A warehouse operator with its own workshop needs a driverless pallet stacker forklift. It is to carry palletised goods between production and storage without a driver and stack them in low racks, while people walk the same floor. The operator runs the trucks and pays for every repair, so wearing parts must come off with hand tools, and one person must be able to change the battery without a crane. Between jobs the truck charges itself at a dock.

Pallets are 800 x 1,200 mm to EN 13698-1 and are taken from the 800 mm end. There the two openings are 227.5 mm wide and 100 mm high, with no boards across the floor. Pallets stand in rows 100 mm apart, and the lowest rack level is the floor. The site is indoors, dry and heated. Trucks change storeys in a goods lift, one at a time with their load.

This is a middle-priced product: steady running matters more than the lowest purchase price. The maker is a mid-sized industrial vehicle firm with machining, fabrication, sheet-metal and finishing shops. It has regular suppliers of castings, forgings, plastics, rubber, electronics, hydraulics and drives.

| Need | Target or limit |
|---|---|
| Payload | 1,400 kg at 600 mm load centre |
| Lift | 3,000 mm |
| Length / width | at most 2,500 / 1,250 mm |
| Height, lowered | at most 2,300 mm |
| Truck mass | at most 1,000 kg |
| Turning radius | at most 2,000 mm |
| Travel between stations, laden | at least 1.0 m/s |
| Lifting speed, laden | at least 0.10 m/s |
| Shift on one charge | 10 h |
| Floor hollows and humps | up to 4 mm |
| Stacking test, side slope | 6 % |
| Safety | ISO 3691-4 |
| Volume | 200 a year |

---

**What 1,400 kg at 600 mm asks**

The payload weighs 13.7 kN. With the chain pull 129 mm behind the fork face, it tips the carriage with 13.7 x 0.729 = 10 kN m. Each fork carries 6.9 kN, or 4.1 kN m at the fork face. At full lift the laden truck's centre of gravity is about 2.8 m up, so sideways stability is as hard a case as strength.

**Legs under the load**

A counterbalanced truck needs no legs. But the load sits at least 700 mm ahead of any front axle behind the forks, which makes 980 kg m. A 980 kg truck with its centre a full metre behind that axle would only just balance, and the limit is 1,000 kg.

Legs outside the pallet lose too. With 20 mm of play each side, the 100 mm gap leaves 60 mm, and a 54 mm roller between two 12 mm bars needs 78.

So the legs lie under the forks and enter the pallet with them. Each fork is 180 mm wide, its top is 90 mm high when lowered, and it covers a leg 136 mm wide. The price is that the truck takes only pallets that are open to the floor.

Each leg carries about 8 kN: 13 kN of payload and 3 kN of truck, shared by two. Two 80 mm rollers in a rocking bogie split that. The pivot is set 18 mm outward, so the bogies stand 416 mm apart.

**Three metres of lift under 2.3 m**

A single-stage mast would stand above 3 m. Three stages would add a pair of rails and more flex. Two stages of 1,500 mm fit in a mast 1,930 mm high. Rams raise the inner mast, and two leaf chains raise the carriage at twice its speed.

The rams need 2 x (1,400 + 123) x 9.81 N for load and carriage, plus 1.1 kN for the inner mast: 31 kN. Two 36 mm plungers have 2,036 mm², which gives 33 kN at 16 MPa; relief is at 18 MPa. One central ram would also work, but it would stand in the view of a person who drives the truck by pendant. Two rams behind the uprights keep that view open.

The outer rails take about 11 kN m. A 114 x 46 x 14 channel has a modulus of 69,900 mm³, so each works at 79 MPa. The carriage rollers, 273 mm apart, press with 18 kN each. Bronze pads on shims guide the mast sideways.

**Fork and leg strength in 90 mm**

The fork is a 6 mm channel with a 12 x 40 bar along each flank. At the face that alone would see 142 MPa. A 25 mm rib under its top, sunk into a slot in the leg, brings this to 94 MPa. The leg is a welded box 65 mm deep. At its root, with the slot cut out, 8 kN x 735 mm over 58,600 mm³ gives 100 MPa in S355.

**One steered wheel and a sprung pair**

Two driven wheels steering by speed difference would turn the truck about their own axle and drag the load rollers sideways. Rollers that swivel have no room in the legs. One driven wheel that steers 90 degrees each way turns the truck about its bogies instead.

- *Traction:* rolling at 2 % of 22 kN takes 440 N, or 51 N m at the 230 mm wheel. The 1.25 kW motor and 24:1 gearbox give 110 N m.
- *Steering:* scrubbing at standstill takes 0.8 x 6.2 kN x 75/4 mm = 93 N m, with the casters' share put on the drive wheel as well. A 165 W servo through 50:1 and 84/18 teeth gives about 105 N m. A four-point slewing ring carries the wheel load.

Fixed casters beside the drive wheel would lift it off over a hollow. Both casters therefore ride on one sprung rocker, which presses them down with 2 x 630 N x 247/172 = 1.8 kN at their swivel axes. Their 38 mm trail makes that 1.5 to 2.3 kN at the floor. With the forks above 500 mm, two hydraulic locks hold the rocker, so the casters resist roll.

**People in front, pallets behind**

Two laser scanners on the bumper corners and a pressure-sensitive edge guard the main direction of travel. The brake could hold 3.3 kN at the tyre, but at a cautious friction of 0.5 grip ends at about 2.0 kN. From 1.2 m/s the laden truck needs roughly 0.95 m to stop, delay included.

Forks first, the scanners are blind behind the load. There the truck keeps to 0.3 m/s, or 0.1 m/s when a tip sensor sees something within 300 mm. Sprung feelers at the fork tips give way 35 mm. They trip after 5 mm, and the truck stops in some 16 mm more. That protects the empty forks only: a 1,200 mm pallet, resting on the heel flaps, reaches 44 mm past the feelers and would touch first. To travel forks first with a load, the truck needs a personnel detector that covers the full width of truck and load; which device sees past the load has to be worked out. The detector, rocker locks that yield, a stiffer mast and a larger battery are still missing from the model that follows, and hold up its release. Stop devices open two separate relay channels, and either one ends the torque and closes the brake.

**Leads that move**

Six leads to the steered motor arch up and come down along the steering axis, so they twist instead of pulling. Two carriage cables run over 60 mm radius sheaves beside the chains, with spring tensioners for chain stretch. The hoses bend at 82 mm on their centre line, and a burst valve in each ram's base stops a fall if one fails.

**Making 200 a year**

That volume pays for few tools. Load frame, mast and carriage are sawn S355 bar, box and channel with laser-cut plate; the drive frame is mostly laser-cut S235. All are welded and painted. The slewing ring's seat is milled after welding, because welding would warp it. Most ram parts, the axles and the sheaves are turned; the seats of their ball bearings are ground. Gears are hobbed and induction hardened. Hood and battery lid are vacuum-formed ABS; only the small brow caps are moulded. Motors, gearbox, power pack, battery, wheels, chains, bearings and sensors are bought.

**Assembly and repair**

Bogies and rams go into the load frame first. The carriage slides into the inner mast, gets its top stops, and both drop into the outer mast. The drive frame bolts on with eight M12 screws. Then come the drive unit from below, rocker, power pack, electrical panel, bumper, battery, cabinet and head, with the covers last.

The drive wheel hangs on five bolts. Twelve shims of 0.5 mm over each caster are drawn out one by one as the drive tyre wears. Two set screws in front of them keep them from creeping out, and are turned up out of their way first. To change a load roller, the leg is jacked up, the bogie pin drawn and the bogie unscrewed. Countersunk M6 screws hold the load axles between the bogie plates, because axles pressed into the plates would need a press to get out. Each axle is changed as one unit with its roller and bearings, which are pressed together. The 58 kg battery slides sideways on acetal runners onto a stand of equal height. Pushing a dead truck means taking the hood off to reach the brake's release screws.

**Against the brief**

- *Payload:* fork and leg met, and the rails in overall bending, at about 100 MPa or less away from the welds. Not shown is the local stress where the rollers bend the rails' flanges; it has to be worked out. To be tested are the welds at the fork heel and the inner mast's head beam, at an estimated 150 and 175 MPa, and the roller tracks, at an estimated 750 to 780 MPa of contact pressure against 820 allowed. Before that test, the welds' fatigue life must be calculated from the lifts a year. The heel flaps also hold a pallet 26 mm off the fork face, so the centre of a 1,200 mm one lies at 626 mm, which adds 4 % to the carriage's moment.
- *Lift:* met, 3,000 mm.
- *Length, width, height:* met, 2,216, 1,124 and 2,085 mm, over tip guards, safety edge, side camera and lidar.
- *Mass:* to be weighed. The specification carries 850 kg, my sum by assembly, before the mast is stiffened and the battery enlarged.
- *Turning radius:* met, 1,740 mm at the bumper corner.
- *Travel:* met, 1.2 m/s bumper first with the load low. Forks first or with raised forks it is 0.3 m/s.
- *Lifting speed:* met, 2 x 58 = 116 mm/s.
- *Shift:* to be tested. 24 V x 180 Ah over a mean 430 W is 10.0 h, with no reserve beyond dock charging through the contacts on the bumper. Aged to 80 % of its capacity, the battery gives 8.0 h, a miss on one charge, so it must be larger; by how much depends on the measured mean power.
- *Floor:* met on a new drive tyre with the forks below 500 mm, where the casters follow 4.7 mm each way at worst. To be tested on a worn one: up to 0.5 mm of tyre goes before a shim is drawn, which leaves 4.7 - 0.5 = 4.2 mm over a hump, where shims of 2 mm would leave 2.7; the drive tyre's squash under load may use up the 0.2 mm to spare, and is to be measured. Missed above 500 mm, where the rocker is locked, so that a hollow can take the drive wheel's grip. The locks must yield at a set force that leaves the drive wheel enough load to brake; it has to be worked out with the side slope.
- *Side slope:* missed until rocker locks and mast are worked out, and then to be tested on a tilt table. Rigid, 208/2,770 gives 7.5 % at the bogies; flex leaves an estimated 6.1 %, a very thin margin. Yielding locks may lower it: without the casters, and with 16 of the 22 kN on the bogies, even a rigid truck tips at 208 x 16/22 / 2,770 = 5.5 %. So the locks must hold enough roll before they yield, and the mast must be stiffened, at a cost in mass; how far has to be worked out for both.
- *Pallets and row gap:* met, with 10 mm over the forks, of which a 4 mm hump under the bogies takes 5.4 mm at the tips, and at least 20 mm beside them. Only forks and legs reach past the heel flaps, so nothing enters the row gap.
- *Goods lift:* open. With its load the truck is 2,260 mm long and weighs about 2,250 kg; the operator has to be asked for the lift's inside length and rated load.
- *Battery change:* met, given the stand.
- *Wearing parts with hand tools:* met for drive wheel, casters and load rollers; missed for the mast's thrust pads and the rollers that they clamp, which can be reached only with the inner mast hoisted out. Whether the workshop accepts the hoist for pads and rollers is a question to the operator.
- *ISO 3691-4:* missed forks first with a load, as long as the personnel detector is lacking, and with raised forks until rocker locks and mast are worked out; the rest is to be tested.
- *Volume:* the processes chosen suit 200 a year, but the hours per truck have yet to be set against what the shops can give.
- *Cost:* not costed; bought parts and shop hours must be priced before release.

design.py (build123d, millimetres) builds the pieces and their assembly, and ends with product, the parts list, where each made piece names the folder of its shop programs. Part 1 of 6:

FILE: design.py
"""Autonomous pallet stacker, 1400 kg, two-stage mast, 3000 mm of lift.

x runs across the truck, the forks point to -y, y = 0 is the fork face, z = 0 the floor.
"""

import math
from functools import cache

from build123d import *


PX, PY, PZ = Vector(1, 0, 0), Vector(0, 1, 0), Vector(0, 0, 1)
SIDES = (-1, 1)
CUT = Mode.SUBTRACT
STANDING = (Align.CENTER, Align.CENTER, Align.MIN)
TAP_DRILL = {4: 3.3, 5: 4.2, 6: 5, 8: 6.8, 10: 8.5, 12: 10.2, 14: 12.5}
CLINCH_HOLE, RIVET_HOLE, GLAND_HOLE, STEM_HOLE, STANDOFF_D, TERMINAL_TAP = 6.4, 7, 16.5, 20.5, 4.2, 16
PASS = {3: 3.4, 4: 4.5, 5: 5.5, 6: 6.6, 8: 9, 10: 11, 12: 13.5}
SUNK_HEAD, SMALL_SUNK_HEAD = 13.44, 8.96  # ISO 10642 M6 and M4

# Forks and carriage
FORK_L, FORK_W, FORK_H, FORK_T, FORK_R = 1150, 180, 60, 6, 8
FORK_X, FORK_TOP = 190, 90
NOSE_L, NOSE_W, NOSE_H = 160, 60, 42
FORK_BAR_T, FORK_BAR_H, FORK_BAR_L = 12, 40, 720
CONDUIT_D, CONDUIT_WALL, CONDUIT_END = 10, 2, -940
NOSE_BLOCK_W, NOSE_BLOCK_L, NOSE_BLOCK_H, TIP_EYE_Z, TIP_EYE_SUNK = 44, 45, 53, 60, 4
NOSE_BLOCK_Z = FORK_TOP - FORK_T - NOSE_BLOCK_H
FEELER_W, FEELER_L, FEELER_H, FEELER_Y, FEELER_TRAVEL, FEELER_X, FEELER_GUIDE_Z, FEELER_SPRING_Z, FEELER_POCKETS = 38, 20, 50, -1148, 35, 12, 73, 42, (4, 40)
FEELER_Z, NOSE_BLOCK_Y = FORK_TOP - FORK_H, FEELER_Y + FEELER_L + FEELER_TRAVEL
NOSE_BLOCK_BACK, FEELER_SPRING_L = NOSE_BLOCK_Y + NOSE_BLOCK_L, FEELER_TRAVEL + sum(FEELER_POCKETS)
TIP_GUARD_W, TIP_GUARD_POINT, TIP_GUARD_OUT, TIP_GUARD_L, TIP_GUARD_T, TIP_GUARD_SLOPE, TIP_GUARD_RISE = 68, 28, 40, 65, 4, 52, 58
TIP_TAIL, TIP_WINDOW_W, TIP_WINDOW_Y = 22, 16, (-1 - FEELER_TRAVEL, 3)  # from the nose block's back
APRON_W, APRON_T, APRON_R, APRON_FLANGE, APRON_Z = 780, 6, 10, 40, (30, 555)
WINDOW_W, WINDOW_H, WINDOW_Z = 80, 70, 305
HEEL_T, HEEL_H, HEEL_BLOCK_W = 40, 60, 33
HEEL_Y, FORK_INSIDE = APRON_T + HEEL_T, FORK_W / 2 - FORK_T - FORK_BAR_T
HEEL_X = FORK_X + FORK_INSIDE + HEEL_BLOCK_W
CONDUIT_NEST = FORK_T + FORK_R - (FORK_R - CONDUIT_D / 2) * math.cos(math.radians(45))  # from the fork's top and flank
CONDUIT_X, CONDUIT_Z = FORK_X - FORK_W / 2 + CONDUIT_NEST, FORK_TOP - CONDUIT_NEST
ROLLER_PLATE_T, ROLLER_PLATE_Y, HEEL_LEAD = 20, 152, (36, 222)
RIB_T, RIB_Y, RIB_Z, RIB_TIP_H = 25, (-360, -100, 104), (24, 175), 12
TIE_T, TIE_H = 20, 60
CHAIN_BEAM_W, CHAIN_BEAM_T, CHAIN_BEAM_Z, WIRE_HOLE = 45, 25, 150, 10
HOOP_D, HOOP_WALL, HOOP_X, HOOP_R, HOOP_Z = 20, 2, 371, 70, (430, 1090)
BACKREST_Y = APRON_T + HOOP_D / 2
PICKET, PICKET_WALL, PICKET_X, MID_RAIL_Z = 16, 1.5, 200, 725
SHIELD_W, SHIELD_H, SHIELD_D, SHIELD_T, SHIELD_Y, SHIELD_SCREW = 200, 158, 55, 3, 4, (78, 19)
FLAP_X, FLAP_Y, FLAP_Z, FLAP_W, FLAP_T, FLAP_L, FLAP_TAIL, FLAP_SWING = 308, -14, 245, 40, 2, 140, 20, 13
FLAP_WEB, FLAP_EDGE, FLAP_SPRING_AT, FLAP_SPRING_L, FLAP_SCREWS, FLAP_SWITCH_Z = 10, 9.7, 48, 28, (-20, -72), 132

# Legs
LEG_W, LEG_T, LEG_H, LEG_TOP, LEG_NOSE, LEG_RAKE = 136, 12, 65, 82, 145, 20
LEG_X, LEG_GAP = (LEG_W - LEG_T) / 2, LEG_W - 2 * LEG_T
PIVOT_Y, PIVOT_Z, PIVOT_D, BOSS_D, BOSS_L, BOSS_SCREW_PITCH = -670, 50, 20, 45, 36, 16
LOAD_X = FORK_X + BOSS_L / 2
LEG_TIE_W, LEG_TIE_T, LEG_TIE_Y, LEG_TIE_Z = 40, 12, (PIVOT_Y - 118, PIVOT_Y + 118), 60
FLANGE_T, FLANGE_Y, FLANGE_NOTCH, RIB_PLAY = 12, PIVOT_Y + 140, (120, 12, 15), 4  # the notch's depth, horns and radius
TORSION_W, TORSION_H, TORSION_WALL, TORSION_R = 180, 60, 10, 15
LOAD_D, LOAD_W, LOAD_PITCH = 80, 54, 104
BOGIE_T, BOGIE_X, BOGIE_L, BOGIE_ROCK, AXLE_END_D, AXLE_SPIGOT = 8, 33, 224, 3, 16, 3

# Mast
STROKE = 1500
MAST_X, MAST_Y, MAST_TOP, OUTER_Z, INNER_Z = 335, 107, 1920, 65, 85
RAIL_W, RAIL_H, RAIL_T = 114, 46, 14
LIP_W, LIP_T, LIP_H = 35, 8, 100
INNER_X, INNER_Y = MAST_X - RAIL_H - 2, MAST_Y + 4
INNER_BACK, CARRIAGE_X = INNER_Y + RAIL_W / 2, INNER_X - RAIL_H - 2
MAST_FRONT, MAST_BACK = MAST_Y - RAIL_W / 2, MAST_Y + RAIL_W / 2
ROLLER_D, ROLLER_W, ROLLER_BORE, ROLLER_RACE, ROLLER_HUB, MAST_ROLLER_Z, ROLLER_Z = 85.7, 30, 35, 52, 22, (120, 400), (127, 400)
STUB_HOLE, STUB_COLLAR, PAD_T, PAD_SHIM_T, PAD_SHIMS = 40, 2, 7.5, 1, 2
PAD_Z = STUB_COLLAR + ROLLER_HUB + PAD_SHIMS * PAD_SHIM_T
SIDE_PAD_W, SIDE_PAD_L, SIDE_PAD_T, SIDE_PAD_Z, SIDE_PAD_SEAT, SIDE_PAD_PITCH, SIDE_PAD_SINK = 15, 80, 9.5, 1810, 10, 50, 13
SIDE_PAD_Y, SIDE_PAD_SLOT = MAST_BACK - RAIL_T + 1 + SIDE_PAD_W / 2, SIDE_PAD_L + 0.6
BAR_Y, BAR_T, BAR_H, BAR_Z, BAR_BOLTS = 245, 15, 80, (130, 740, 1460, 1730), (-260, -100, 100, 260)
BACK = BAR_Y + BAR_T
FOOT_W, FOOT_H, FOOT_WALL, FOOT_R, BOX_R = 70, 100, 10, 15, 12
RAM_Z = LEG_TOP + FOOT_H
CHEEK_T, TOP_CHEEK_T, SHOE_T, SHOE_L = 10, 20, 30, 120
POST, POST_WALL, POST_Y, POST_Z = 50, 3, 97, (60, 888)
POST_X, POST_CAP_Z, POST_CAP_D, POST_HOLE = MAST_X + CHEEK_T + POST / 2, 735, 38, 25
BRACKET_Z, BRACKET_PITCH, MAST_SWITCH_Z = 1188, 40, 1360
BEAM, BEAM_WALL, BEAM_L, BEAM_Z = 70, 8, 650, 1860
END_PLATE, END_PLATE_T, END_PLATE_SUNK = BEAM - 2 * BEAM_WALL - 1, 6, 7
INNER_TIE_T, INNER_TIE_H, INNER_TIE_Z = 12, 60, 230
OVERTRAVEL, CATCH_Y, CATCH_H, CATCH_NOSE, CATCH_SCREWS = 8, (142, 162, 190), 77, 30, (12, 34)  # the carriage's top stop
CATCH_Z = BEAM_Z - STROKE - OVERTRAVEL - CATCH_H
CHAIN_X, CABLE_X, SHEAVE_Y, SHEAVE_Z, SHEAVE_R = 161, 200, 175, 1790, 46
CABLE_R, CABLE_SHEAVE_D, CHAIN_KEEPER, CHAIN_KEEPER_HOLE = 60, 130, (10, 57), 7.97
FIXED_RUN, MOVING_RUN, CABLE_UP, CABLE_DOWN = (SHEAVE_Y + s * r for r in (SHEAVE_R, CABLE_R) for s in (1, -1))
SHEAVE_D, SHEAVE_W, LUG_R, LUG_T, LUG_GAP, SHEAVE_PIN_D, SPACER_T, JOURNAL_D, CABLE_SHEAVE_W = 100, 37, 32, 10, 44, 25, 3, 14, 12
ANCHOR_T, ANCHOR_Z, ADJUSTER, ANCHOR_BOLT = 15, 1440, (68, 32), (18, 45)  # thread above and below the bolt's seat
HANGER_W, HANGER_H, HANGER_T, HANGER_L, TENSION_RANGE, TENSION_SPRING_L = 40, 60, 5, 30, (-15, 25), 60
HANGER_Z = BAR_Z[3] - BAR_H / 2 - HANGER_H

# Rams
RAM_X, RAM_Y, TUBE_D, TUBE_WALL, PLUNGER_D = 300, 208, 50, 5, 36
BASE_H, BASE_SPIGOT, PORT_Z, PORT_FACE, PORT_FLAT, PISTON_LAND, PISTON_H, BLEED_Z = 40, 8, 26, 22.5, 24, 34, 52, 46
SLEEVE_D, SLEEVE_H, SLEEVE_SOCKET, GLAND_DEPTH, GLAND_H, GLAND_THREAD = 62, 95, 40, 42, 54, 52
TUBE_SPIGOT, WELD_GROOVE, STEADY_HOLE, STEADY_BORE = 49.5, 3, 56, 48.8
SEAL_D, SEAL_Z, O_RING_Z = 44, (22, 29), (33, 35.7)
WIPER_Z, WIPER_SHOULDER_D = (47, 52), 41.5  # wiper housing to ISO 6195 type A
PISTON_Z = RAM_Z + BASE_H + BASE_SPIGOT
GLAND_Z = PISTON_Z + PISTON_LAND + STROKE
SLEEVE_Z = GLAND_Z + GLAND_DEPTH - SLEEVE_H
HOSE_HOLE, LOOM_HOLE, HEEL_HOLE, RISER_HOLE = 28, 14, 20, 32
TEE_IN, TEE_OUT = 16, 60
HOSE_X, HOSE_Y, HOSE_Z = -160, 520, RAM_Z + TEE_IN
HOSE_D, HOSE_R = 14, 82  # EN 857 2SC, DN 6: it bends to 75 on its inside

# Drive frame
BODY_X, BODY_T, BODY_Y, BODY_Z = 400, 6, (124, 560), (60, 895)
INSIDE_X = BODY_X - BODY_T
BAY_Y, BAY_Z, BAY_WINDOW_Y = (BACK + BODY_T, 462), (228, 808), (281, 457)
WALL_Y = BAY_Y[1] + BODY_T
FRONT_WALL_TOP, REAR_WALL_TOP = 825, 785
DUCT_W, DUCT_H, DUCT_WALL, DUCT_X, DUCT_Y = 50, 25, 2, -351, (256, 478)
DUCT_Z, TRUNK_Z = FRONT_WALL_TOP - DUCT_H, FRONT_WALL_TOP - DUCT_H / 2
BATTERY_L, BATTERY_T, BATTERY_H, BATTERY_Y = 796, 174, 562, 369
PLUG_X, PLUG_W, PLUG_T, PLUG_H, PLUG_SUNK, PLUG_PIN, PLUG_LEADS_Z = 40, 80, 36, 90, 60, (10, 25), 878
KEEPER_L, KEEPER_H, KEEPER_T, KEEPER_PITCH, KEEPER_Z = 115, 56, 6, 80, 205
RUNNER_L, RUNNER_W, RUNNER_T, RUNNER_PITCH, RUNNER_SINK, RUNNER_SCREWS = 780, 30, 6, 130, 16, (-340, -115, 115, 340)
BATTERY_Z = BAY_Z[0] + 1
FLOOR_Z = BATTERY_Z - RUNNER_T
WEB_X, WEB_T = 186, 8
CASTER_X, CASTER_Y, CASTER_H, CASTER_D, CASTER_W, CASTER_TRAIL, CASTER_BOLTS, CASTER_PLATE_T = 285, 680, 150, 115, 55, 38, (52, 40), 12
CASTER_TOP, SHIM_T, SHIMS = (67, 55), 0.5, 12
ROCKER, ROCKER_WALL, ROCKER_L, ROCKER_SWING, PILLOW_H, PILLOW_W, PILLOW_FOOT, PILLOW_BOLTS, PILLOW_BORE, PILLOW_X = 50, 4, 690, 2, 40, 32, 14, 48, 20, 370
CASTER_PLATE_Z = CASTER_H + SHIMS * SHIM_T
ROCKER_AXIS = Vector(0, WALL_Y + PILLOW_H, CASTER_PLATE_Z - ROCKER / 2)
BUMP_Y, DROOP_Y, DROOP_HEAD = 770, 812, 16  # where the caster plates meet their stops
CASTER_SPRING, CASTER_SPRING_D, CASTER_WIRE, CASTER_SPRING_L, SPRING_LUG_W, SPRING_LUG_T = Vector(225, 755, CASTER_PLATE_Z + CASTER_PLATE_T), 30, 5, 100, 50, 10
LOCK_X, LOCK_Y, LOCK_W, LOCK_L, LOCK_H, LOCK_ROD, LOCK_TRAVEL, LOCK_BOLT = 218, 706, 40, 44, 82, 16, 8, 13
LEDGE_T, LEDGE_TOP, LEDGE_X, LEDGE_Y = 8, 91, 450, 962

# Drive unit
DRIVE_Y, WHEEL_D, WHEEL_W, WHEEL_BOLTS = 700, 230, 75, 45
DRIVE_PLATE_Z, DRIVE_PLATE_T, DRIVE_PLATE_END, WING_Y, RING_SEAT_D, RING_SEAT_DEPTH = 370, 15, 890, 520, 268, 1
DRIVE_UNDER = DRIVE_PLATE_Z - RING_SEAT_DEPTH
DRIVE_TOP = DRIVE_UNDER + DRIVE_PLATE_T
CASE_TOP, LUG_TOP, COUNTER_X, BEVEL_RATIO, HELICAL_RATIO = 310, 335, 75, 4.57, 5.25
MODULE, RING_TEETH, PINION_TEETH, BACKLASH, GEAR_H = 3, 84, 18, 0.15, 26
GEAR_BORE, GEAR_SPIGOT, SLEW_D, SLEW_PILOT, INNER_BOLTS, OUTER_BOLTS = 130, 140, 264, 224, 90, 122
STEER_AT, STEER_PILOT, STEER_BOLTS, STEER_SHAFT, KEY = 225, 40, 38, 16, 5
STEER = Vector(0, DRIVE_Y) + Vector(MODULE * (RING_TEETH + PINION_TEETH) / 2, 0).rotate(Axis.Z, STEER_AT)
STOP_R, STOP_AT, STOP_D, STOP_H = 156, 102, 25, 52
MOTOR_D, MOTOR_H, BRAKE_H, BRAKE_BOLTS, ENCODER_BOLTS = 150, 190, 50, 56, 36
MOTOR_TOP = DRIVE_PLATE_Z + MOTOR_H
LOOP_Z, LOOP_RISE, LOOP_FOOT_Z, BUNDLE_R = 740, 80, 630, 15  # the leads to the steered motor
BUNDLE_AT = {"encoder": 0, "speed": 60, "u": 120, "brake": 180, "v": 240, "w": 300}  # their places round the steering axis
PACK_X, PACK_Y, PACK_Z, PACK_BOLT_X, PACK_BOLT_Z = -290, 600, 535, 72, (40, 90)
PANEL_X, PANEL_Z, PANEL_T = (-195, 388), (395, 778), 8
PANEL_Y = WALL_Y + PANEL_T
PANEL_BOLTS = [(x, z) for x in (-182, 374) for z in (408, 768)]
BUSBAR_W, BUSBAR_T, BUSBAR_L, BUSBAR_PITCH = 25, 5, 50, 30
SHELF_X, SHELF_T, SHELF_REACH, SHELF_TOP, SHELF_SCREW_Z = (-150, 130), 2, 72, TRUNK_Z - 4.5, 770

# Covers and bumper
SKIN, COVER_GAP, HOOD_DRAFT, HOOD_CROWN = 3, 1, 3, 40
HOOD_ROWS = [(40, 372, 150, 0), (340, 355, 160, 3), (640, 318, 180, 7), (860, 268, 195, 10)]  # height, depth, corner radius, fall to the front
HOOD_SCREW_Y, HOOD_SCREW_Z, TAB_L, TAB_H, TAB_T = 22, (200, 480, 760), 40, 36, 6
HOOD_VENTS = [(x, z) for x in range(-150, 151, 30) for z in (200, 230)]
LID_W, LID_D, LID_H, LID_Y, LID_DRAFT, LID_CORNER, LID_EDGE = 784, 310, 86, 403, 4, 30, 15
LID_TOP = FRONT_WALL_TOP + COVER_GAP + LID_H
TRAY_W, TRAY_D, TRAY_DEPTH = 280, 190, 10  # a recess for papers
LID_BRACKET_X, LID_BRACKET_H, LID_BRACKET_T, LID_BRACKET_REACH, LID_SCREW_AT = 290, 160, 3, 45, 28
DECK_X, DECK_Y, DECK_T, DECK_R, DECK_END_R = 530, 1005, 3, 200, 20
DECK_TOP = LEDGE_TOP + DECK_T
DECK_SETBACK = 2  # from the rim's outside, which leaves a corner for the weld and room for the edge's rail
RIM_H, RIM_T, EDGE_RAIL_T, EDGE_T, EDGE_START, EDGE_SCREW_Z = 50, 5, 5, 24, 146, 66
DECK_SCREWS = [(s * x, y) for s in SIDES for x, y in ((428, 180), (428, 500), (428, 700), (150, 948))]
DECK_CAP_D, DECK_CAP_HOLE, DECK_CAPS = 24, 16, [(s * 500, 207) for s in SIDES]
EDGE_SCREWS = [((s * (DECK_X - RIM_T), y), PX * -s) for s in SIDES for y in (220, 480, 740)] + [((s * 220, DECK_Y - RIM_T), -PY) for s in SIDES]
SCANNER_X, SCANNER_Y, SCANNER_BOLT, GUARD_W, GUARD_BACK_W, GUARD_H, GUARD_T, GUARD_REACH = 460, 850, 26, 104, 80, 115, 4, 49
GUARD_SCREWS = [(s * 34, 14) for s in SIDES]
CHARGE_Y, CHARGE_BOLT, CHARGE_PIN = 976, 70, 20
CONTACT_SPOTS, CONTACT_T = [Vector(s * 28, 18, 30) for s in SIDES], 5

# Cabinet and head
CABINET_W, CABINET_H, CABINET_D, CABINET_T, CABINET_LIP, DOOR_W = 255, 295, 103, 2, 42, 205
CABINET_Y, CABINET_Z = 198, 870
CABINET_TOP = CABINET_Z + CABINET_H
DOOR_SCREWS = [(x, z) for x in (-94, 94) for z in (25, CABINET_H - 25)]
SEAT, SEAT_T, SEAT_Y, SEAT_BOLTS, SEAT_BOLT_Z, SEAT_SCREW_X = 50, 4, (135, 315), (160, 290), 838, 32
STAY_T, STAY_W, STAY_REACH, STAY_SCREW_X, ARM_T, ARM_X, ARM_Z = 4, 64, 110, 428, 6, 560, (1125, 1202)
CABINET_GLANDS, ROOF_GLAND = {"supply": (146, 930), "inputs": (180, 930), "channel_b": (163, 975), "channel_a": (197, 975)}, (-475, 290)
BOARD_L, BOARD_W, BOARD_T, BOARD_Z, BOARD_HOLES, STANDOFF_H = 160, 100, 1.6, 1090, (75, 45), 10
BOARD_HOLE, BOARD_PLUG_X, BOARD_PLUG_Y = 3.2, {"supply": 62, "channel_b": 42, "channel_a": 20, "safety": -60}, -38
HEAD_X, HEAD_Y, HEAD_Z, HEAD_R, HEAD_T, HEAD_BACK_T = 335, 470, (1420, 1770), 40, 2, 3
HEAD_SILL, HEAD_LIP, HEAD_GLAND_Y, HEAD_GLANDS, HEAD_SCREW_X = 85, 28, 295, (-310, -CABLE_X, CABLE_X, 260, 310), (-240, 0, 240)
GUSSET_X, GUSSET_T = 286, 8
BROW_L, BROW_W, BROW_H, BROW_T, BROW_R, BROW_Y, BROW_Z, BROW_CAP, CAP_LAP, CAP_PLAY, CAP_SCREW = 620, 150, 80, 3, 6, 395, 1865, 35, 18, 0.4, (9, 40)
BROW_TOP, RISER_X, ANTENNA_X = BROW_Z + BROW_H, 150, 225
PEDESTAL_D, PEDESTAL_WALL, PEDESTAL_H, LIDAR_PLATE_T, LIDAR_BOLTS, LIDAR_D, LIDAR_H, LIDAR_LEAD = 110, 5, 60, 8, 42, 103, 72, 24
SCREEN_W, SCREEN_H, SCREEN_Z, SCREEN_RIM = 250, 170, 1600, 20
KEY_SPOT, RESET_SPOT = (Vector(x, HEAD_Y, 1550) for x in (225, -225))
WORK_LAMP, TURN_LAMP = (395, 1556), (368, 1481)
PENDANT_X, PENDANT_Y, PENDANT_Z, HOLDER_T, HOLDER_SCREW = 262, 405, 1335, 5, (18, 22)
COIL_R, COIL_TURNS, COIL_LEAN, COIL_Z = 20, 18, 10, (1362, 1238)


def at(x, y, z, way=PZ, across=None):
    """A place whose z axis points along way."""
    return Location(Plane((x, y, z), x_dir=across, z_dir=way))


def circle_of(radius, count, z=0, first=0):
    return [Vector(radius, 0, z).rotate(Axis.Z, first + 360 * k / count) for k in range(count)]


class Unit:
    """A bought electrical unit: back on y = 0, body toward +y. A socket is (side, place along it, height, diameter), an M8 terminal for a busbar (side, place along it)."""
    FOOT, WELL, SOCKET, TERMINAL = 4, 9, 8, 24

    def __init__(self, place, size, corners=((-1, -1), (1, 1)), terminals=(), **sockets):
        self.place, (self.w, self.h, self.depth), self.sockets = place, size, sockets
        self.terminals = [(p + way * self.TERMINAL / 2, way) for p, way in (self.on_side(side, along, self.TERMINAL) for side, along in terminals)]
        self.wells = [Vector(u * (self.w / 2 - self.WELL), 0, v * (self.h / 2 - self.WELL)) for u, v in corners]

    def root(self, name):
        return self.on_side(*self.sockets[name][:3])

    def on_side(self, side, along, high):
        return {"top": (Vector(along, high, self.h / 2), PZ), "bottom": (Vector(along, high, -self.h / 2), -PZ), "face": (Vector(along, self.depth, high), PY),
                "left": (Vector(-self.w / 2, high, along), -PX), "right": (Vector(self.w / 2, high, along), PX)}[side]

    def point(self, p):
        return (self.place * Location(p)).position

    def socket(self, name):
        p, way = self.root(name)
        return self.point(p + way * self.SOCKET)

    def terminal(self, k):
        return self.point(self.terminals[k][0])

    def spots(self, host=Location()):
        """Its screw holes, in the coordinates of the piece that stands at host."""
        return [(host.inverse() * self.place * Location(p)).position for p in self.wells]

    def screws(self):
        return [self.place * at(p.X, self.FOOT, p.Z, PY) for p in self.wells]


FOUR = ((-1, -1), (1, -1), (-1, 1), (1, 1))
PANEL = Pos(0, WALL_Y, 0)
CABINET = Pos(-BODY_X, CABINET_Y, CABINET_Z) * Rot(0, 0, 90)
HEAD = Pos(0, BACK, HEAD_Z[0])
BROW = Pos(0, BROW_Y, BROW_Z)
SHIELD = Pos(0, SHIELD_Y, APRON_Z[1])
ARM = Pos(MAST_X, MAST_Y, BRACKET_Z)
FOOT_BEAM = Pos(0, BAR_Y - FOOT_W / 2, LEG_TOP)
ARM_FRONT = MAST_Y - BRACKET_PITCH

# Electrical units and their sockets
TRACTION = Unit(Pos(0, PANEL_Y, 500), (160, 180, 65), FOUR, [("left", 50), ("right", -30)], u=("top", -20, 50, 13), v=("top", 0, 50, 13), w=("top", 20, 50, 13), encoder=("top", 52, 50, 10),
                can=("right", 75, 40, 10), channel_a=("right", 55, 56, 10), channel_b=("right", 70, 56, 10), steering=("top", -58, 20, 10), minus=("top", 60, 16, 22), charge=("right", -70, 30, 13),
                pump=("left", 20, 50, 16))
STEERING = Unit(Pos(-100, PANEL_Y, 710), (130, 100, 45), FOUR, plus=("bottom", 28, 10, 10), minus=("bottom", 42, 20, 10), motor=("bottom", -8, 24, 12), can=("right", -20, 40, 10),
                channel_a=("right", -8, 40, 10), channel_b=("right", 4, 40, 10))
TERMINALS = Unit(Pos(205, PANEL_Y, 699), (80, 90, 36), terminals=[("bottom", 20)], in_minus=("top", -14, 18, 22), in_plus=("top", 14, 18, 22), in_data=("top", 32, 18, 8), minus=("left", -25, 16, 22),
                 logic=("right", -30, 14, 8), bond=("right", -15, 30, 8), data=("right", 30, 14, 8))
CLEAT = Unit(Pos(205, PANEL_Y, 767), (110, 18, 36), ((-1, 0), (1, 0)))
FUSE = Unit(Pos(210, PANEL_Y, 582), (90, 36, 30), ((-1, 0), (1, 0)), [("bottom", -20), ("top", 15)], logic=("right", 0, 14, 8), charge=("face", 20, 0, 13))
CONTACTOR = Unit(Pos(174, PANEL_Y, 470), (80, 80, 60), terminals=[("left", 0), ("top", 16)], coil=("top", -15, 48, 8), mirror=("top", -30, 48, 8))
BRANCHES = Unit(Pos(-159, PANEL_Y, 550), (50, 110, 32), ((0, -1), (0, 1)), [("right", 0)], pump=("face", 6, 25, 16), steering=("top", 10, 10, 10))
CONVERTER = Unit(Pos(322, PANEL_Y, 485), (100, 110, 45), FOUR, plus=("top", -26, 14, 8), minus=("top", -10, 14, 8), out=("top", 10, 22, 10), bond=("top", -38, 30, 8))
JUNCTION = Unit(Pos(326, PANEL_Y, 690), (112, 120, 70), FOUR, feed=("bottom", 6, 22, 10), charger=("bottom", -46, 58, 10), near_lock=("bottom", -32, 58, 10), home=("bottom", -16, 58, 10), edge=("bottom", 0, 58, 10),
                near_scanner=("bottom", 16, 58, 10), far_scanner=("bottom", 32, 58, 10), far_lock=("bottom", 46, 58, 10),
                battery=("top", -34, 14, 8), inputs=("top", -14, 34, 13), supply=("top", 2, 45, 13), channel_b=("top", 18, 55, 10), channel_a=("top", 32, 64, 10),
                coil=("left", -50, 48, 8), mirror=("left", -38, 48, 8), traction=("left", -20, 40, 10), traction_a=("left", -20, 56, 10), traction_b=("left", -6, 56, 10),
                steering=("left", 0, 40, 10), steering_a=("left", 12, 40, 10), steering_b=("left", 24, 40, 10), pump=("left", 18, 60, 10), horn=("left", 35, 55, 8), brake=("left", 50, 62, 8), speed=("left", 50, 48, 8))
HORN = Unit(Pos(105, PANEL_Y, 728), (64, 64, 24), lead=("face", 0, -3, 8))
PANEL_UNITS = [TRACTION, STEERING, TERMINALS, FUSE, CONTACTOR, BRANCHES, CONVERTER, JUNCTION, HORN, CLEAT]
CHARGER = Unit(Pos(240, WALL_Y, 285), (80, 80, 50), minus=("face", -28, 10, 13), plus=("face", -10, 10, 13), pad_plus=("face", 8, 10, 13), pad_minus=("face", 26, 10, 13), coil=("top", 25, 30, 8))
SAFETY = Unit(CABINET * Pos(70, CABINET_T, 78), (90, 80, 55), ((0, -1), (0, 1)), inputs=("left", -18, 40, 13), board=("top", -10, 30, 10), head=("top", 20, 44, 13), stop=("left", 18, 44, 8))
COMPUTER = Unit(HEAD * Pos(-10, HEAD_BACK_T, 180), (260, 160, 60), FOUR, trunk=("left", -50, 32, 13), camera=("bottom", -90, 32, 13), carriage=("bottom", 60, 32, 13), pendant=("right", -58, 32, 10),
                side=("right", -44, 32, 10), switch=("right", -30, 32, 8), lidar=("top", 60, 30, 10), front=("top", 75, 30, 10), antenna=("top", 90, 30, 8), spot=("top", 105, 30, 8),
                screen=("face", 10, 0, 12), near_work=("left", -10, 48, 8), near_turn=("left", -28, 48, 8), far_work=("right", 5, 48, 8), far_turn=("right", -14, 48, 8))
FRONT_CAMERA = Unit(BROW * Pos(0, BROW_W / 2, BROW_H / 2), (150, 56, 42))
SPOT_LAMP = Unit(BROW * Pos(200, BROW_W / 2, BROW_H / 2), (76, 60, 40))
PALLET_CAMERA = Unit(Pos(0, APRON_T, WINDOW_Z), (124, 104, 50), lead=("left", 0, 30, 13))
FORK_IO = Unit(SHIELD * Pos(0, SHIELD_T, 88), (124, 100, 40), lead=("face", 40, 0, 13), near_heel=("face", -40, -25, 8), near_tip=("face", -20, -25, 8), far_tip=("face", 0, -25, 8), far_heel=("face", 20, -25, 8),
               height=("face", -20, 5, 10))
HEEL_SENSORS = [Unit(Pos(s * FLAP_X, 0, FLAP_SWITCH_Z) * Rot(0, 0, 180), (33, 48, 20), ((0, -1), (0, 1))) for s in SIDES]
FEELER_SWITCH = Unit(Pos(0, NOSE_BLOCK_BACK, FEELER_Z + 10.5), (NOSE_BLOCK_W, 18, 16), ((-1, 0), (1, 0)), lead=("left", 0, 9, 6))
HEIGHT_ENCODER = Unit(Pos(0, 116, CHAIN_BEAM_Z + CHAIN_BEAM_T) * Rot(90, 0, 0), (90, 66, 80), ((-1, -1), (1, -1)), lead=("face", -20, 21, 10))
SIDE_CAMERA = Unit(Pos(ARM_X - 45, ARM_FRONT + ARM_T, ARM_Z[0] + 29), (90, 56, 45), lead=("left", 0, 25, 10))
CABINET_STOP = Unit(Pos(-447, 182, CABINET_TOP) * Rot(90, 0, 0), (68, 68, 52))
HEAD_STOP = Unit(Pos(225, HEAD_Y, SCREEN_Z + 30), (68, 68, 52))


# ------------------------------------------------------------------------------------------------ features

def block(x0, x1, y0, y1, z0, z1, mode=Mode.ADD):
    with Locations(((x0 + x1) / 2, (y0 + y1) / 2, (z0 + z1) / 2)):
        Box(abs(x1 - x0), abs(y1 - y0), abs(z1 - z0), mode=mode)


def rods(spots, way, d, length, mode=Mode.ADD):
    with Locations(*[at(*Vector(p), way) for p in spots]):
        Cylinder(d / 2, length, align=STANDING, mode=mode)


def holes(spots, way, d, depth):
    rods(spots, way, d, depth, CUT)


def drilled(spots, way, d, depth):
    """Blind holes that end in the drill's point."""
    holes(spots, way, d, depth)
    with Locations(*[at(*(Vector(p) + way * depth), way) for p in spots]):
        Cone(d / 2, 0, 0.3 * d, align=STANDING, mode=CUT)


def tapped(spots, way, d, depth, core=4):
    """Blind tapped holes: the thread, and the tap drill beyond it."""
    holes(spots, way, d, depth)
    drilled(spots, way, TAP_DRILL[d], depth + core)


def outline(plane, corners):
    """A sketch through corners (u, v) or (u, v, radius)."""
    with BuildSketch(mode=Mode.PRIVATE) as s:
        Polygon(*[c[:2] for c in corners], align=None)
        for u, v, r in (c for c in corners if len(c) == 3):
            fillet(s.vertices().sort_by_distance((u, v, 0))[0], r)
    return plane * s.sketch


def pad(plane, corners, thickness, mode=Mode.ADD):
    """Extrudes an outline along its plane's normal."""
    extrude(outline(plane, corners), thickness, dir=plane.z_dir, mode=mode)


def oblong(u0, u1, v0, v1, r=0):
    return [(u, v, r) if r else (u, v) for u, v in ((u0, v0), (u1, v0), (u1, v1), (u0, v1))]


def mirrored(half):
    return half + [(-c[0], *c[1:]) for c in reversed(half)]


def folded(path, t, r):
    """The section of bent sheet: path is its outside, t lies to the left of it, r is the inner radius."""
    points = [Vector(p) for p in path]
    left = [PZ.cross(b - a).normalized() for a, b in zip(points, points[1:])]
    inner = [p + (m + n) * t / (1 + m.dot(n)) for p, m, n in zip(points, left[:1] + left, left + left[-1:])]
    side = lambda run, radius: [(p.X, p.Y, radius) if 0 < k < len(run) - 1 else (p.X, p.Y) for k, p in enumerate(run)]
    return side(points, r + t) + side(inner, r)[::-1]


def box_tube(plane, w, h, wall, r, length):
    pad(plane, oblong(-w / 2, w / 2, -h / 2, h / 2, r), length)
    pad(plane, oblong(wall - w / 2, w / 2 - wall, wall - h / 2, h / 2 - wall, r - wall), length, CUT)


def spin(profile, mode=Mode.ADD, axis=Axis.Z):
    """Revolves a profile of (diameter, height)."""
    plane = Plane.XZ if axis == Axis.Z else Plane((0, 0, 0), x_dir=PY, z_dir=-PZ)
    revolve(outline(plane, [(d / 2, *rest) for d, *rest in profile]), axis, mode=mode)


def ring_profile(bore, d, z0, z1, edge=0):
    return [(bore, z0), (d - 2 * edge, z0), (d, z0 + edge), (d, z1 - edge), (d - 2 * edge, z1), (bore, z1)] if edge else [(bore, z0), (d, z0), (d, z1), (bore, z1)]


def hexagon(flats, z0, z1, mode=Mode.ADD):
    pad(Plane.XY.offset(z0), [(p.X, p.Y) for p in circle_of(flats / math.sqrt(3), 6)], z1 - z0, mode)


def gear_outline(teeth):
    """Involute teeth of 20 degrees, the first on +x."""
    # the hob leaves root fillets of 0.38 modules, which aren't drawn
    pitch, pressure = MODULE * teeth / 2, math.radians(20)
    base, tip, root = pitch * math.cos(pressure), pitch + MODULE, pitch - 1.25 * MODULE
    involute = lambda a: math.tan(a) - a
    half = lambda r: math.degrees((math.pi * MODULE / 2 - BACKLASH) / (2 * pitch) + involute(pressure) - involute(math.acos(min(base / r, 1))))
    low, step = max(base, root), 360 / teeth
    radii = [low + (tip - low) * f for f in (0, 0.1, 0.3, 0.6, 1)]
    edges = []
    for k in range(teeth):
        spot = lambda r, a: Vector(r, 0).rotate(Axis.Z, k * step + a)
        edges += [Edge.make_spline([spot(r, s * half(r)) for r in radii]) for s in SIDES]
        edges += [Edge.make_line(spot(root, s * half(low)), spot(low, s * half(low))) for s in SIDES if low > root]
        edges += [Edge.make_three_point_arc(spot(tip, -half(tip)), spot(tip, 0), spot(tip, half(tip))),
                  Edge.make_three_point_arc(spot(root, half(low)), spot(root, step / 2), spot(root, step - half(low)))]
    return Face(Wire(edges))


def casing(unit, corner=5):
    """The housing of a bought unit, with its screw wells and sockets."""
    pad(Plane.XZ.offset(-unit.depth), oblong(-unit.w / 2, unit.w / 2, -unit.h / 2, unit.h / 2, corner), unit.depth)
    holes(unit.wells, PY, PASS[5], unit.depth)
    holes([p + PY * unit.FOOT for p in unit.wells], PY, 12, unit.depth)
    for name, (*_, d) in unit.sockets.items():
        p, way = unit.root(name)
        rods([p], way, d, unit.SOCKET)
    for p, way in unit.terminals:
        with Locations(at(*p, -PY, way)):
            Box(unit.TERMINAL, BUSBAR_W, unit.TERMINAL, align=STANDING)
        holes([p], -PY, 8, TERMINAL_TAP)


def cooling_slots(unit, count, pitch, depth):
    with Locations((0, unit.depth, 0)), GridLocations(pitch, 0, count, 1):
        Box(pitch / 2, 2 * depth, unit.h - 44, mode=CUT)


# ------------------------------------------------------------------------------------------------ load frame

def make_leg_bar():
    """Origin at mid-depth, over the bogie's pivot; the tip is sawn as a ramp."""
    end, rake = BAR_Y - PIVOT_Y, LEG_H / 2 * math.tan(math.radians(LEG_RAKE))
    with BuildPart() as p:
        pad(Plane.YZ.offset(-LEG_T / 2), [(rake - LEG_NOSE, -LEG_H / 2), (end, -LEG_H / 2), (end, LEG_H / 2), (-rake - LEG_NOSE, LEG_H / 2)], LEG_T)
        holes([(-LEG_T / 2, 0, PIVOT_Z - LEG_TOP + LEG_H / 2)], PX, PIVOT_D, LEG_T)
    return p.part


def make_leg_flange():
    """Top and bottom plate, which close a leg's bars to a box. The heel rib sinks into its slot; its forked end lets the leg's stiffness fade toward the bogie. Origin on the leg's middle line."""
    half, (deep, horn, r), rib, slot = LEG_GAP / 2, FLANGE_NOTCH, BETWEEN_X - RIB_T / 2 - FORK_X, RIB_T + 2 * RIB_PLAY
    with BuildPart() as p:
        pad(Plane.XY.offset(-FLANGE_T / 2), mirrored([(r, FLANGE_Y + deep, r), (half - horn, FLANGE_Y), (half, FLANGE_Y), (half, BAR_Y)]), FLANGE_T)
        pad(Plane.XY.offset(-FLANGE_T / 2), oblong(rib - slot / 2, rib + slot / 2, RIB_Y[0] - slot / 2, RIB_Y[2] + slot / 2, RIB_T / 2 + RIB_PLAY - 1), FLANGE_T, CUT)
    return p.part


def make_pivot_boss():
    """Sets the bogie out against the leg's outer bar, which widens the track. Origin on the inner bar."""
    with BuildPart() as p:
        spin(ring_profile(PIVOT_D, BOSS_D, 0, BOSS_L))
        holes([(0, 0, (BOSS_L + s * BOSS_SCREW_PITCH) / 2) for s in SIDES], PX, 8, BOSS_D)
    return p.part


def make_torsion_box():
    """Joins the legs' roots, so that one can't bend without the other; the height encoder's wire is fixed on it."""
    half = FORK_X - LEG_W / 2
    with BuildPart() as p:
        box_tube(Plane.YZ.offset(-half), TORSION_W, TORSION_H, TORSION_WALL, TORSION_R, 2 * half)
        holes([(0, MOVING_RUN - BAR_Y + TORSION_W / 2, TORSION_H / 2)], -PZ, 6, TORSION_WALL)
    return p.part


def make_leg_tie():
    with BuildPart() as p:
        Box(LEG_GAP, LEG_TIE_W, LEG_TIE_T)
    return p.part


SHOE_W = MAST_X - FORK_X - LEG_W / 2


def make_mast_shoe():
    """Welded at the middle of the leg's depth, so that the leg's stretched edge has no weld."""
    with BuildPart() as p:
        Box(SHOE_W, SHOE_L, SHOE_T)
    return p.part


TEE_SCREWS = [Vector(s * 13, s * 13) for s in SIDES]


def make_foot_beam():
    """The torsion box that carries the mast's moment into the legs."""
    y = RAM_Y - FOOT_BEAM.position.Y
    with BuildPart() as p:
        box_tube(Plane.YZ.offset(-MAST_X).shift_origin((-MAST_X, 0, FOOT_H / 2)), FOOT_W, FOOT_H, FOOT_WALL, FOOT_R, 2 * MAST_X)
        holes([(s * RAM_X, y, FOOT_H) for s in SIDES], -PZ, PASS[8], FOOT_WALL)
        holes([(s * RAM_X, y, 0) for s in SIDES], PZ, 20, FOOT_WALL)
        holes([v + Vector(0, y, FOOT_H) for v in TEE_SCREWS], -PZ, 6, FOOT_WALL)
    return p.part


def rail(length):
    """Rolled mast channel: the back of its web on y = 0, its flanges toward +y."""
    block(-RAIL_W / 2, RAIL_W / 2, 0, RAIL_H, 0, length)
    block(RAIL_T - RAIL_W / 2, RAIL_W / 2 - RAIL_T, RAIL_T, RAIL_H, 0, length, CUT)


SWITCH_PITCH = 66
SIDE_PAD_SCREWS, SIDE_PAD_TAP = [s * SIDE_PAD_PITCH / 2 for s in SIDES], 12


def make_right_outer_rail():
    """The side pad is seated in the rear flange, which no roller presses on at that height."""
    z, seat, slot = SIDE_PAD_Z - OUTER_Z, RAIL_H - SIDE_PAD_SEAT, SIDE_PAD_SLOT / 2
    with BuildPart() as p:
        rail(MAST_TOP - OUTER_Z)
        holes([(s * BRACKET_PITCH / 2, 0, BRACKET_Z - OUTER_Z) for s in SIDES], PY, 8, RAIL_T)
        holes([(0, 0, MAST_SWITCH_Z - OUTER_Z + s * SWITCH_PITCH / 2) for s in SIDES], PY, 5, RAIL_T)
        holes([(0, 0, MAST_SWITCH_Z - OUTER_Z)], PY, 10, RAIL_T)  # the mast switch looks through it
        block(0, RAIL_W, seat, RAIL_H, z - slot, z + slot, CUT)
        tapped([(SIDE_PAD_Y - MAST_Y, seat, z + v) for v in SIDE_PAD_SCREWS], -PY, 4, SIDE_PAD_TAP)
    return p.part


def make_left_outer_rail():
    right = make_right_outer_rail()
    with BuildPart() as p:
        mirror(right, Plane.YZ)
    return p.part


def make_side_pad():
    """Guides the inner rail's web at the top of the outer mast, with 0.5 of play; the ends of its seat take the drag, and its screws lie below the depth that may wear away."""
    with BuildPart() as p:
        Box(SIDE_PAD_L, SIDE_PAD_W, SIDE_PAD_T, align=STANDING)
        with Locations(*[(x, 0, SIDE_PAD_T) for x in SIDE_PAD_SCREWS]):
            CounterSinkHole(PASS[4] / 2, SIDE_PAD_SINK / 2, counter_sink_angle=90)
    return p.part


def make_side_shim():
    with BuildPart() as p:
        Box(SIDE_PAD_L, SIDE_PAD_W, PAD_SHIM_T, align=STANDING)
        holes([(x, 0) for x in SIDE_PAD_SCREWS], PZ, PASS[4], PAD_SHIM_T)
    return p.part


def make_rail_lip():
    """Backs the front flange where the upper roller stands at full lift."""
    with BuildPart() as p:
        block(-LIP_W / 2, LIP_W / 2, -LIP_T, 0, -LIP_H, 0)
    return p.part


def make_foot_cheek():
    deep, web = BACK - MAST_FRONT, RAIL_W
    with BuildPart() as p:
        pad(Plane.YZ.offset(-CHEEK_T / 2), [(0, 0), (deep, 0), (deep, 180, 10), (web, 310, 10), (0, 310)], CHEEK_T)
    return p.part


def make_tie_cheek():
    with BuildPart() as p:
        block(-CHEEK_T / 2, CHEEK_T / 2, POST_Y - POST / 2 - BACK, 0, -BAR_H / 2, BAR_H / 2)
    return p.part


def make_top_cheek():
    """Origin at the back of the top cross bar."""
    front, web, top = MAST_FRONT - BACK, MAST_BACK - BACK, MAST_TOP - BAR_Z[3]
    with BuildPart() as p:
        pad(Plane.YZ.offset(-TOP_CHEEK_T / 2), [(front, -10, 10), (web, -BAR_H / 2), (0, -BAR_H / 2), (0, BAR_H / 2), (web, BAR_H / 2, 30), (web, top, 15), (front, top, 15)], TOP_CHEEK_T)
    return p.part


def make_cross_bar():
    with BuildPart() as p:
        block(-MAST_X, MAST_X, 0, BAR_T, -BAR_H / 2, BAR_H / 2)
        holes([(x, 0, 0) for x in BAR_BOLTS], PY, 12, BAR_T)
    return p.part


def make_anchor_plate():
    """Steadies the ram in a rubber bush, and holds the chain's fixed end; the carriage's top stop passes in front of it. Origin on the ram's axis."""
    run, inside = FIXED_RUN - RAM_Y, CHAIN_X - RAM_X - 25
    with BuildPart() as p:
        pad(Plane.XY.offset(-ANCHOR_T / 2), [(inside, -12, 8), (-56, -12, 10), (-35, -36, 20), (MAST_X - RAM_X, -36), (MAST_X - RAM_X, BAR_Y - RAM_Y), (inside, BAR_Y - RAM_Y)], ANCHOR_T)
        for x, y, d in ((0, 0, STEADY_HOLE), (CHAIN_X - RAM_X, run, PASS[12]), (CABLE_X - RAM_X, run, LOOM_HOLE)):
            holes([(x, y, -ANCHOR_T / 2)], PZ, d, ANCHOR_T)
    return p.part


TENSION_STEM, TENSION_BODY, TENSION_CUP, TENSION_BORE, TENSION_TAP, CLIP = 12, 15, (20, 16), 7, 9, (9, 18.5, 1.1)  # clip DIN 6799
TENSION_SHOULDER, TENSION_GROOVE = TENSION_SPRING_L - TENSION_RANGE[1], TENSION_SPRING_L + HANGER_T - TENSION_RANGE[0]
TENSION_TOP = TENSION_GROOVE + 4
TENSION_PROFILE = [(TENSION_STEM - 1, TENSION_TOP), (TENSION_STEM, TENSION_TOP - 0.5), (TENSION_STEM, TENSION_SHOULDER), (TENSION_BODY, TENSION_SHOULDER), (TENSION_BODY, 0), (TENSION_CUP[0], 0)]
TENSION_SPRING_D, TENSION_WIRE = 18.5, 1.4


def make_tension_hanger():
    """Angle bar; origin on its corner."""
    with BuildPart() as p:
        block(-HANGER_L / 2, HANGER_L / 2, 0, HANGER_W, 0, HANGER_H)
        block(-HANGER_L / 2, HANGER_L / 2, HANGER_T, HANGER_W, HANGER_T, HANGER_H, CUT)
        holes([(0, HANGER_W / 2)], PZ, TENSION_STEM + 0.5, HANGER_T)
    return p.part


def make_tension_sleeve():
    """Carries the gland that grips a carriage cable; its spring keeps the cable taut as the chains stretch. Origin on the spring's seat."""
    low = -TENSION_CUP[1]
    with BuildPart() as p:
        spin([(TENSION_BORE, TENSION_TOP), *TENSION_PROFILE, (TENSION_CUP[0], low), (TENSION_BORE, low)])
        spin(ring_profile(CLIP[0], TENSION_BODY, TENSION_GROOVE, TENSION_GROOVE + CLIP[2] + 0.05), CUT)
        holes([(0, 0, low)], PZ, 12, TENSION_TAP)  # M12 x 1.5, EN 60423
        drilled([(0, 0, low)], PZ, 10.5, TENSION_TAP + 3)
    return p.part


def coil(d, wire, length):
    """A coil spring's envelope, as fitted."""
    with BuildPart() as p:
        spin(ring_profile(d - 2 * wire, d, 0, length))
    return p.part


def make_tension_spring():
    return coil(TENSION_SPRING_D, TENSION_WIRE, TENSION_SPRING_L)


def make_corner_post():
    with BuildPart() as p:
        box_tube(Plane.XY, POST, POST, POST_WALL, 2 * POST_WALL, POST_Z[1] - POST_Z[0])
        holes([(POST / 2, 0, POST_CAP_Z - POST_Z[0])], -PX, POST_HOLE, POST_WALL)
    return p.part


# ------------------------------------------------------------------------------------------------ bogies

def make_bogie_plate():
    """Origin on the pivot, x outward; its ends stop under the leg ties. The load axles' spigots sit in its inner face, their screws flush in the outer one."""
    axle = LOAD_D / 2 - PIVOT_Z
    with BuildPart() as p:
        pad(Plane.YZ.offset(-BOGIE_T / 2), mirrored([(70, -28, 20), (BOGIE_L / 2, -14, 5), (BOGIE_L / 2, 4), (90, 4, 20), (20, 22, 20)]), BOGIE_T)
        holes([(-BOGIE_T / 2, 0, 0)], PX, PIVOT_D, BOGIE_T)
        holes([(-BOGIE_T / 2, s * LOAD_PITCH / 2, axle) for s in SIDES], PX, AXLE_END_D, AXLE_SPIGOT + 0.2)
        with Locations(*[at(BOGIE_T / 2, s * LOAD_PITCH / 2, axle, PX) for s in SIDES]):
            CounterSinkHole(PASS[6] / 2, SUNK_HEAD / 2, counter_sink_angle=90)
    return p.part


PIVOT_L = LEG_W
PIVOT_PROFILE = ring_profile(0, PIVOT_D - 0.05, -PIVOT_L / 2, PIVOT_L / 2, 1)


def make_bogie_pin():
    with BuildPart() as p:
        spin(PIVOT_PROFILE)
    return p.part


LOAD_BEARING = (20, 47, 14)  # 6204
LOAD_SEAT = LOAD_W / 2 - LOAD_BEARING[2]

AXLE_END, AXLE_TAP = BOGIE_X - BOGIE_T / 2 + AXLE_SPIGOT, 12
AXLE_HALF = [(AXLE_END_D - 1, AXLE_END), (AXLE_END_D - 0.02, AXLE_END - 0.5), (AXLE_END_D - 0.02, BOGIE_X - BOGIE_T / 2), (19.2, BOGIE_X - BOGIE_T / 2),
             (20.01, BOGIE_X - BOGIE_T / 2 - 0.7), (20.01, LOAD_SEAT), (25, LOAD_SEAT)]


def make_load_axle():
    with BuildPart() as p:
        spin([(0, AXLE_HALF[0][1]), *AXLE_HALF, *[(d, -z) for d, z in reversed(AXLE_HALF)], (0, -AXLE_HALF[0][1])])
        for s in SIDES:
            tapped([(0, 0, s * AXLE_END)], PZ * -s, 6, AXLE_TAP)
    return p.part


# ------------------------------------------------------------------------------------------------ inner mast

def make_right_inner_rail():
    """It stands a little behind the outer rail, so that the head beam passes."""
    with BuildPart() as p:
        rail(MAST_TOP - INNER_Z)
        holes([(MAST_Y - INNER_Y, 0, z - INNER_Z) for z in MAST_ROLLER_Z], PY, STUB_HOLE, RAIL_T)
    return p.part


def make_left_inner_rail():
    right = make_right_inner_rail()
    with BuildPart() as p:
        mirror(right, Plane.YZ)
    return p.part


def make_inner_tie():
    with BuildPart() as p:
        Box(2 * (INNER_X - RAIL_H), INNER_TIE_T, INNER_TIE_H)
    return p.part


def make_head_beam():
    y = RAM_Y - INNER_BACK - BEAM / 2
    with BuildPart() as p:
        box_tube(Plane.YZ.offset(-BEAM_L / 2), BEAM, BEAM, BEAM_WALL, BOX_R, BEAM_L)
        holes([(s * RAM_X, y, -BEAM / 2) for s in SIDES], PZ, PASS[12], BEAM_WALL)
        holes([(s * RAM_X, y, BEAM / 2) for s in SIDES], -PZ, 25, BEAM_WALL)
    return p.part


def make_beam_end_plate():
    """Welded all round in the head beam's end, over the plunger's rim, it keeps the tube square. Origin on its lower edge."""
    with BuildPart() as p:
        pad(Plane.YZ.offset(-END_PLATE_T / 2), oblong(-END_PLATE / 2, END_PLATE / 2, 0, END_PLATE, BOX_R - BEAM_WALL), END_PLATE_T)
    return p.part


def make_sheave_lug():
    """Origin on the sheave's axis."""
    top, y0 = BEAM_Z - SHEAVE_Z, INNER_BACK + BOX_R - SHEAVE_Y
    with BuildPart() as p:
        pad(Plane.YZ.offset(-LUG_T / 2), [(-LUG_R, -LUG_R, 22), (LUG_R, -LUG_R, 22), (y0 + BEAM - 2 * BOX_R, top), (y0, top), (-LUG_R, 14, 22)], LUG_T)
        holes([(-LUG_T / 2, 0, 0)], PX, SHEAVE_PIN_D, LUG_T)
        holes([(-LUG_T / 2, *CHAIN_KEEPER)], PX, CHAIN_KEEPER_HOLE, LUG_T)
        holes([(0, 0, 0)], -PY, 6, LUG_R)
    return p.part


STUB_TOP = STUB_COLLAR + ROLLER_HUB - 0.2
STUB_SEAT = [(ROLLER_BORE - 1, STUB_TOP), (ROLLER_BORE - 0.02, STUB_TOP - 0.8), (ROLLER_BORE - 0.02, STUB_COLLAR), (48, STUB_COLLAR)]
STUB_TAIL = [(STUB_HOLE - 2.2, -10), (STUB_HOLE - 0.2, -9), (STUB_HOLE - 0.2, 0), (48, 0)]
STUB_TAP = 16


def make_stub_axle():
    with BuildPart() as p:
        spin([(0, STUB_TOP), *STUB_SEAT, *reversed(STUB_TAIL), (0, -10)])
        tapped([(0, 0, STUB_TOP)], -PZ, 6, STUB_TAP)
    return p.part


PAD_D, PAD_SINK, PAD_WEAR = 46, 16, 2.5
PAD_CONE = PAD_T - PAD_WEAR + (PAD_SINK - SUNK_HEAD) / 2


def make_thrust_pad():
    """Clamps the roller's inner ring, and bears on the web of the next rail; its screw lies below the depth that may wear away."""
    with BuildPart() as p:
        spin([(PASS[6], 0), (PAD_D, 0), (PAD_D, PAD_T - 1), (PAD_D - 2, PAD_T), (PAD_SINK, PAD_T), (PAD_SINK, PAD_CONE), (PASS[6], PAD_CONE - (PAD_SINK - PASS[6]) / 2)])
    return p.part


def make_pad_shim():
    """None to four of them set a pad 0.5 off its rail, and take up its wear."""
    with BuildPart() as p:
        spin(ring_profile(PASS[6], PAD_D, 0, PAD_SHIM_T))
    return p.part


SHEAVE_BEARING = (25, 62, 17)  # 6305: 11.6 kN static, 1.55 times what it carries at rated load
CHAIN_D, SHEAVE_GROOVE, CARRIAGE_CABLE_D, CABLE_GROOVE = 12, 21, 6, 6.4  # chain groove to ISO 4347, for leaf chain LH0844
SHEAVE_BORE = [(SHEAVE_BEARING[1] + 1, SHEAVE_W / 2), (SHEAVE_BEARING[1] - 0.01, SHEAVE_W / 2 - 0.8), (SHEAVE_BEARING[1] - 0.01, SPACER_T / 2), (55, SPACER_T / 2)]


def make_chain_sheave():
    with BuildPart() as p:
        spin([*SHEAVE_BORE, *[(d, -z) for d, z in reversed(SHEAVE_BORE)], *ring_profile(0, SHEAVE_D, -SHEAVE_W / 2, SHEAVE_W / 2, 1)[1:-1]])
        spin(ring_profile(2 * SHEAVE_R - CHAIN_D, SHEAVE_D + 2, -SHEAVE_GROOVE / 2, SHEAVE_GROOVE / 2), CUT)
    return p.part


def make_cable_sheave():
    """Bends its cable at ten diameters; the head beam lies too close over its rim for the cable to jump."""
    with BuildPart() as p:
        spin(ring_profile(JOURNAL_D, CABLE_SHEAVE_D, -CABLE_SHEAVE_W / 2, CABLE_SHEAVE_W / 2, 0.5))
        spin(ring_profile(2 * CABLE_R - CARRIAGE_CABLE_D, CABLE_SHEAVE_D + 2, -CABLE_GROOVE / 2, CABLE_GROOVE / 2), CUT)
    return p.part


SPACER_D, SPACER_BORE = 32, 25.2
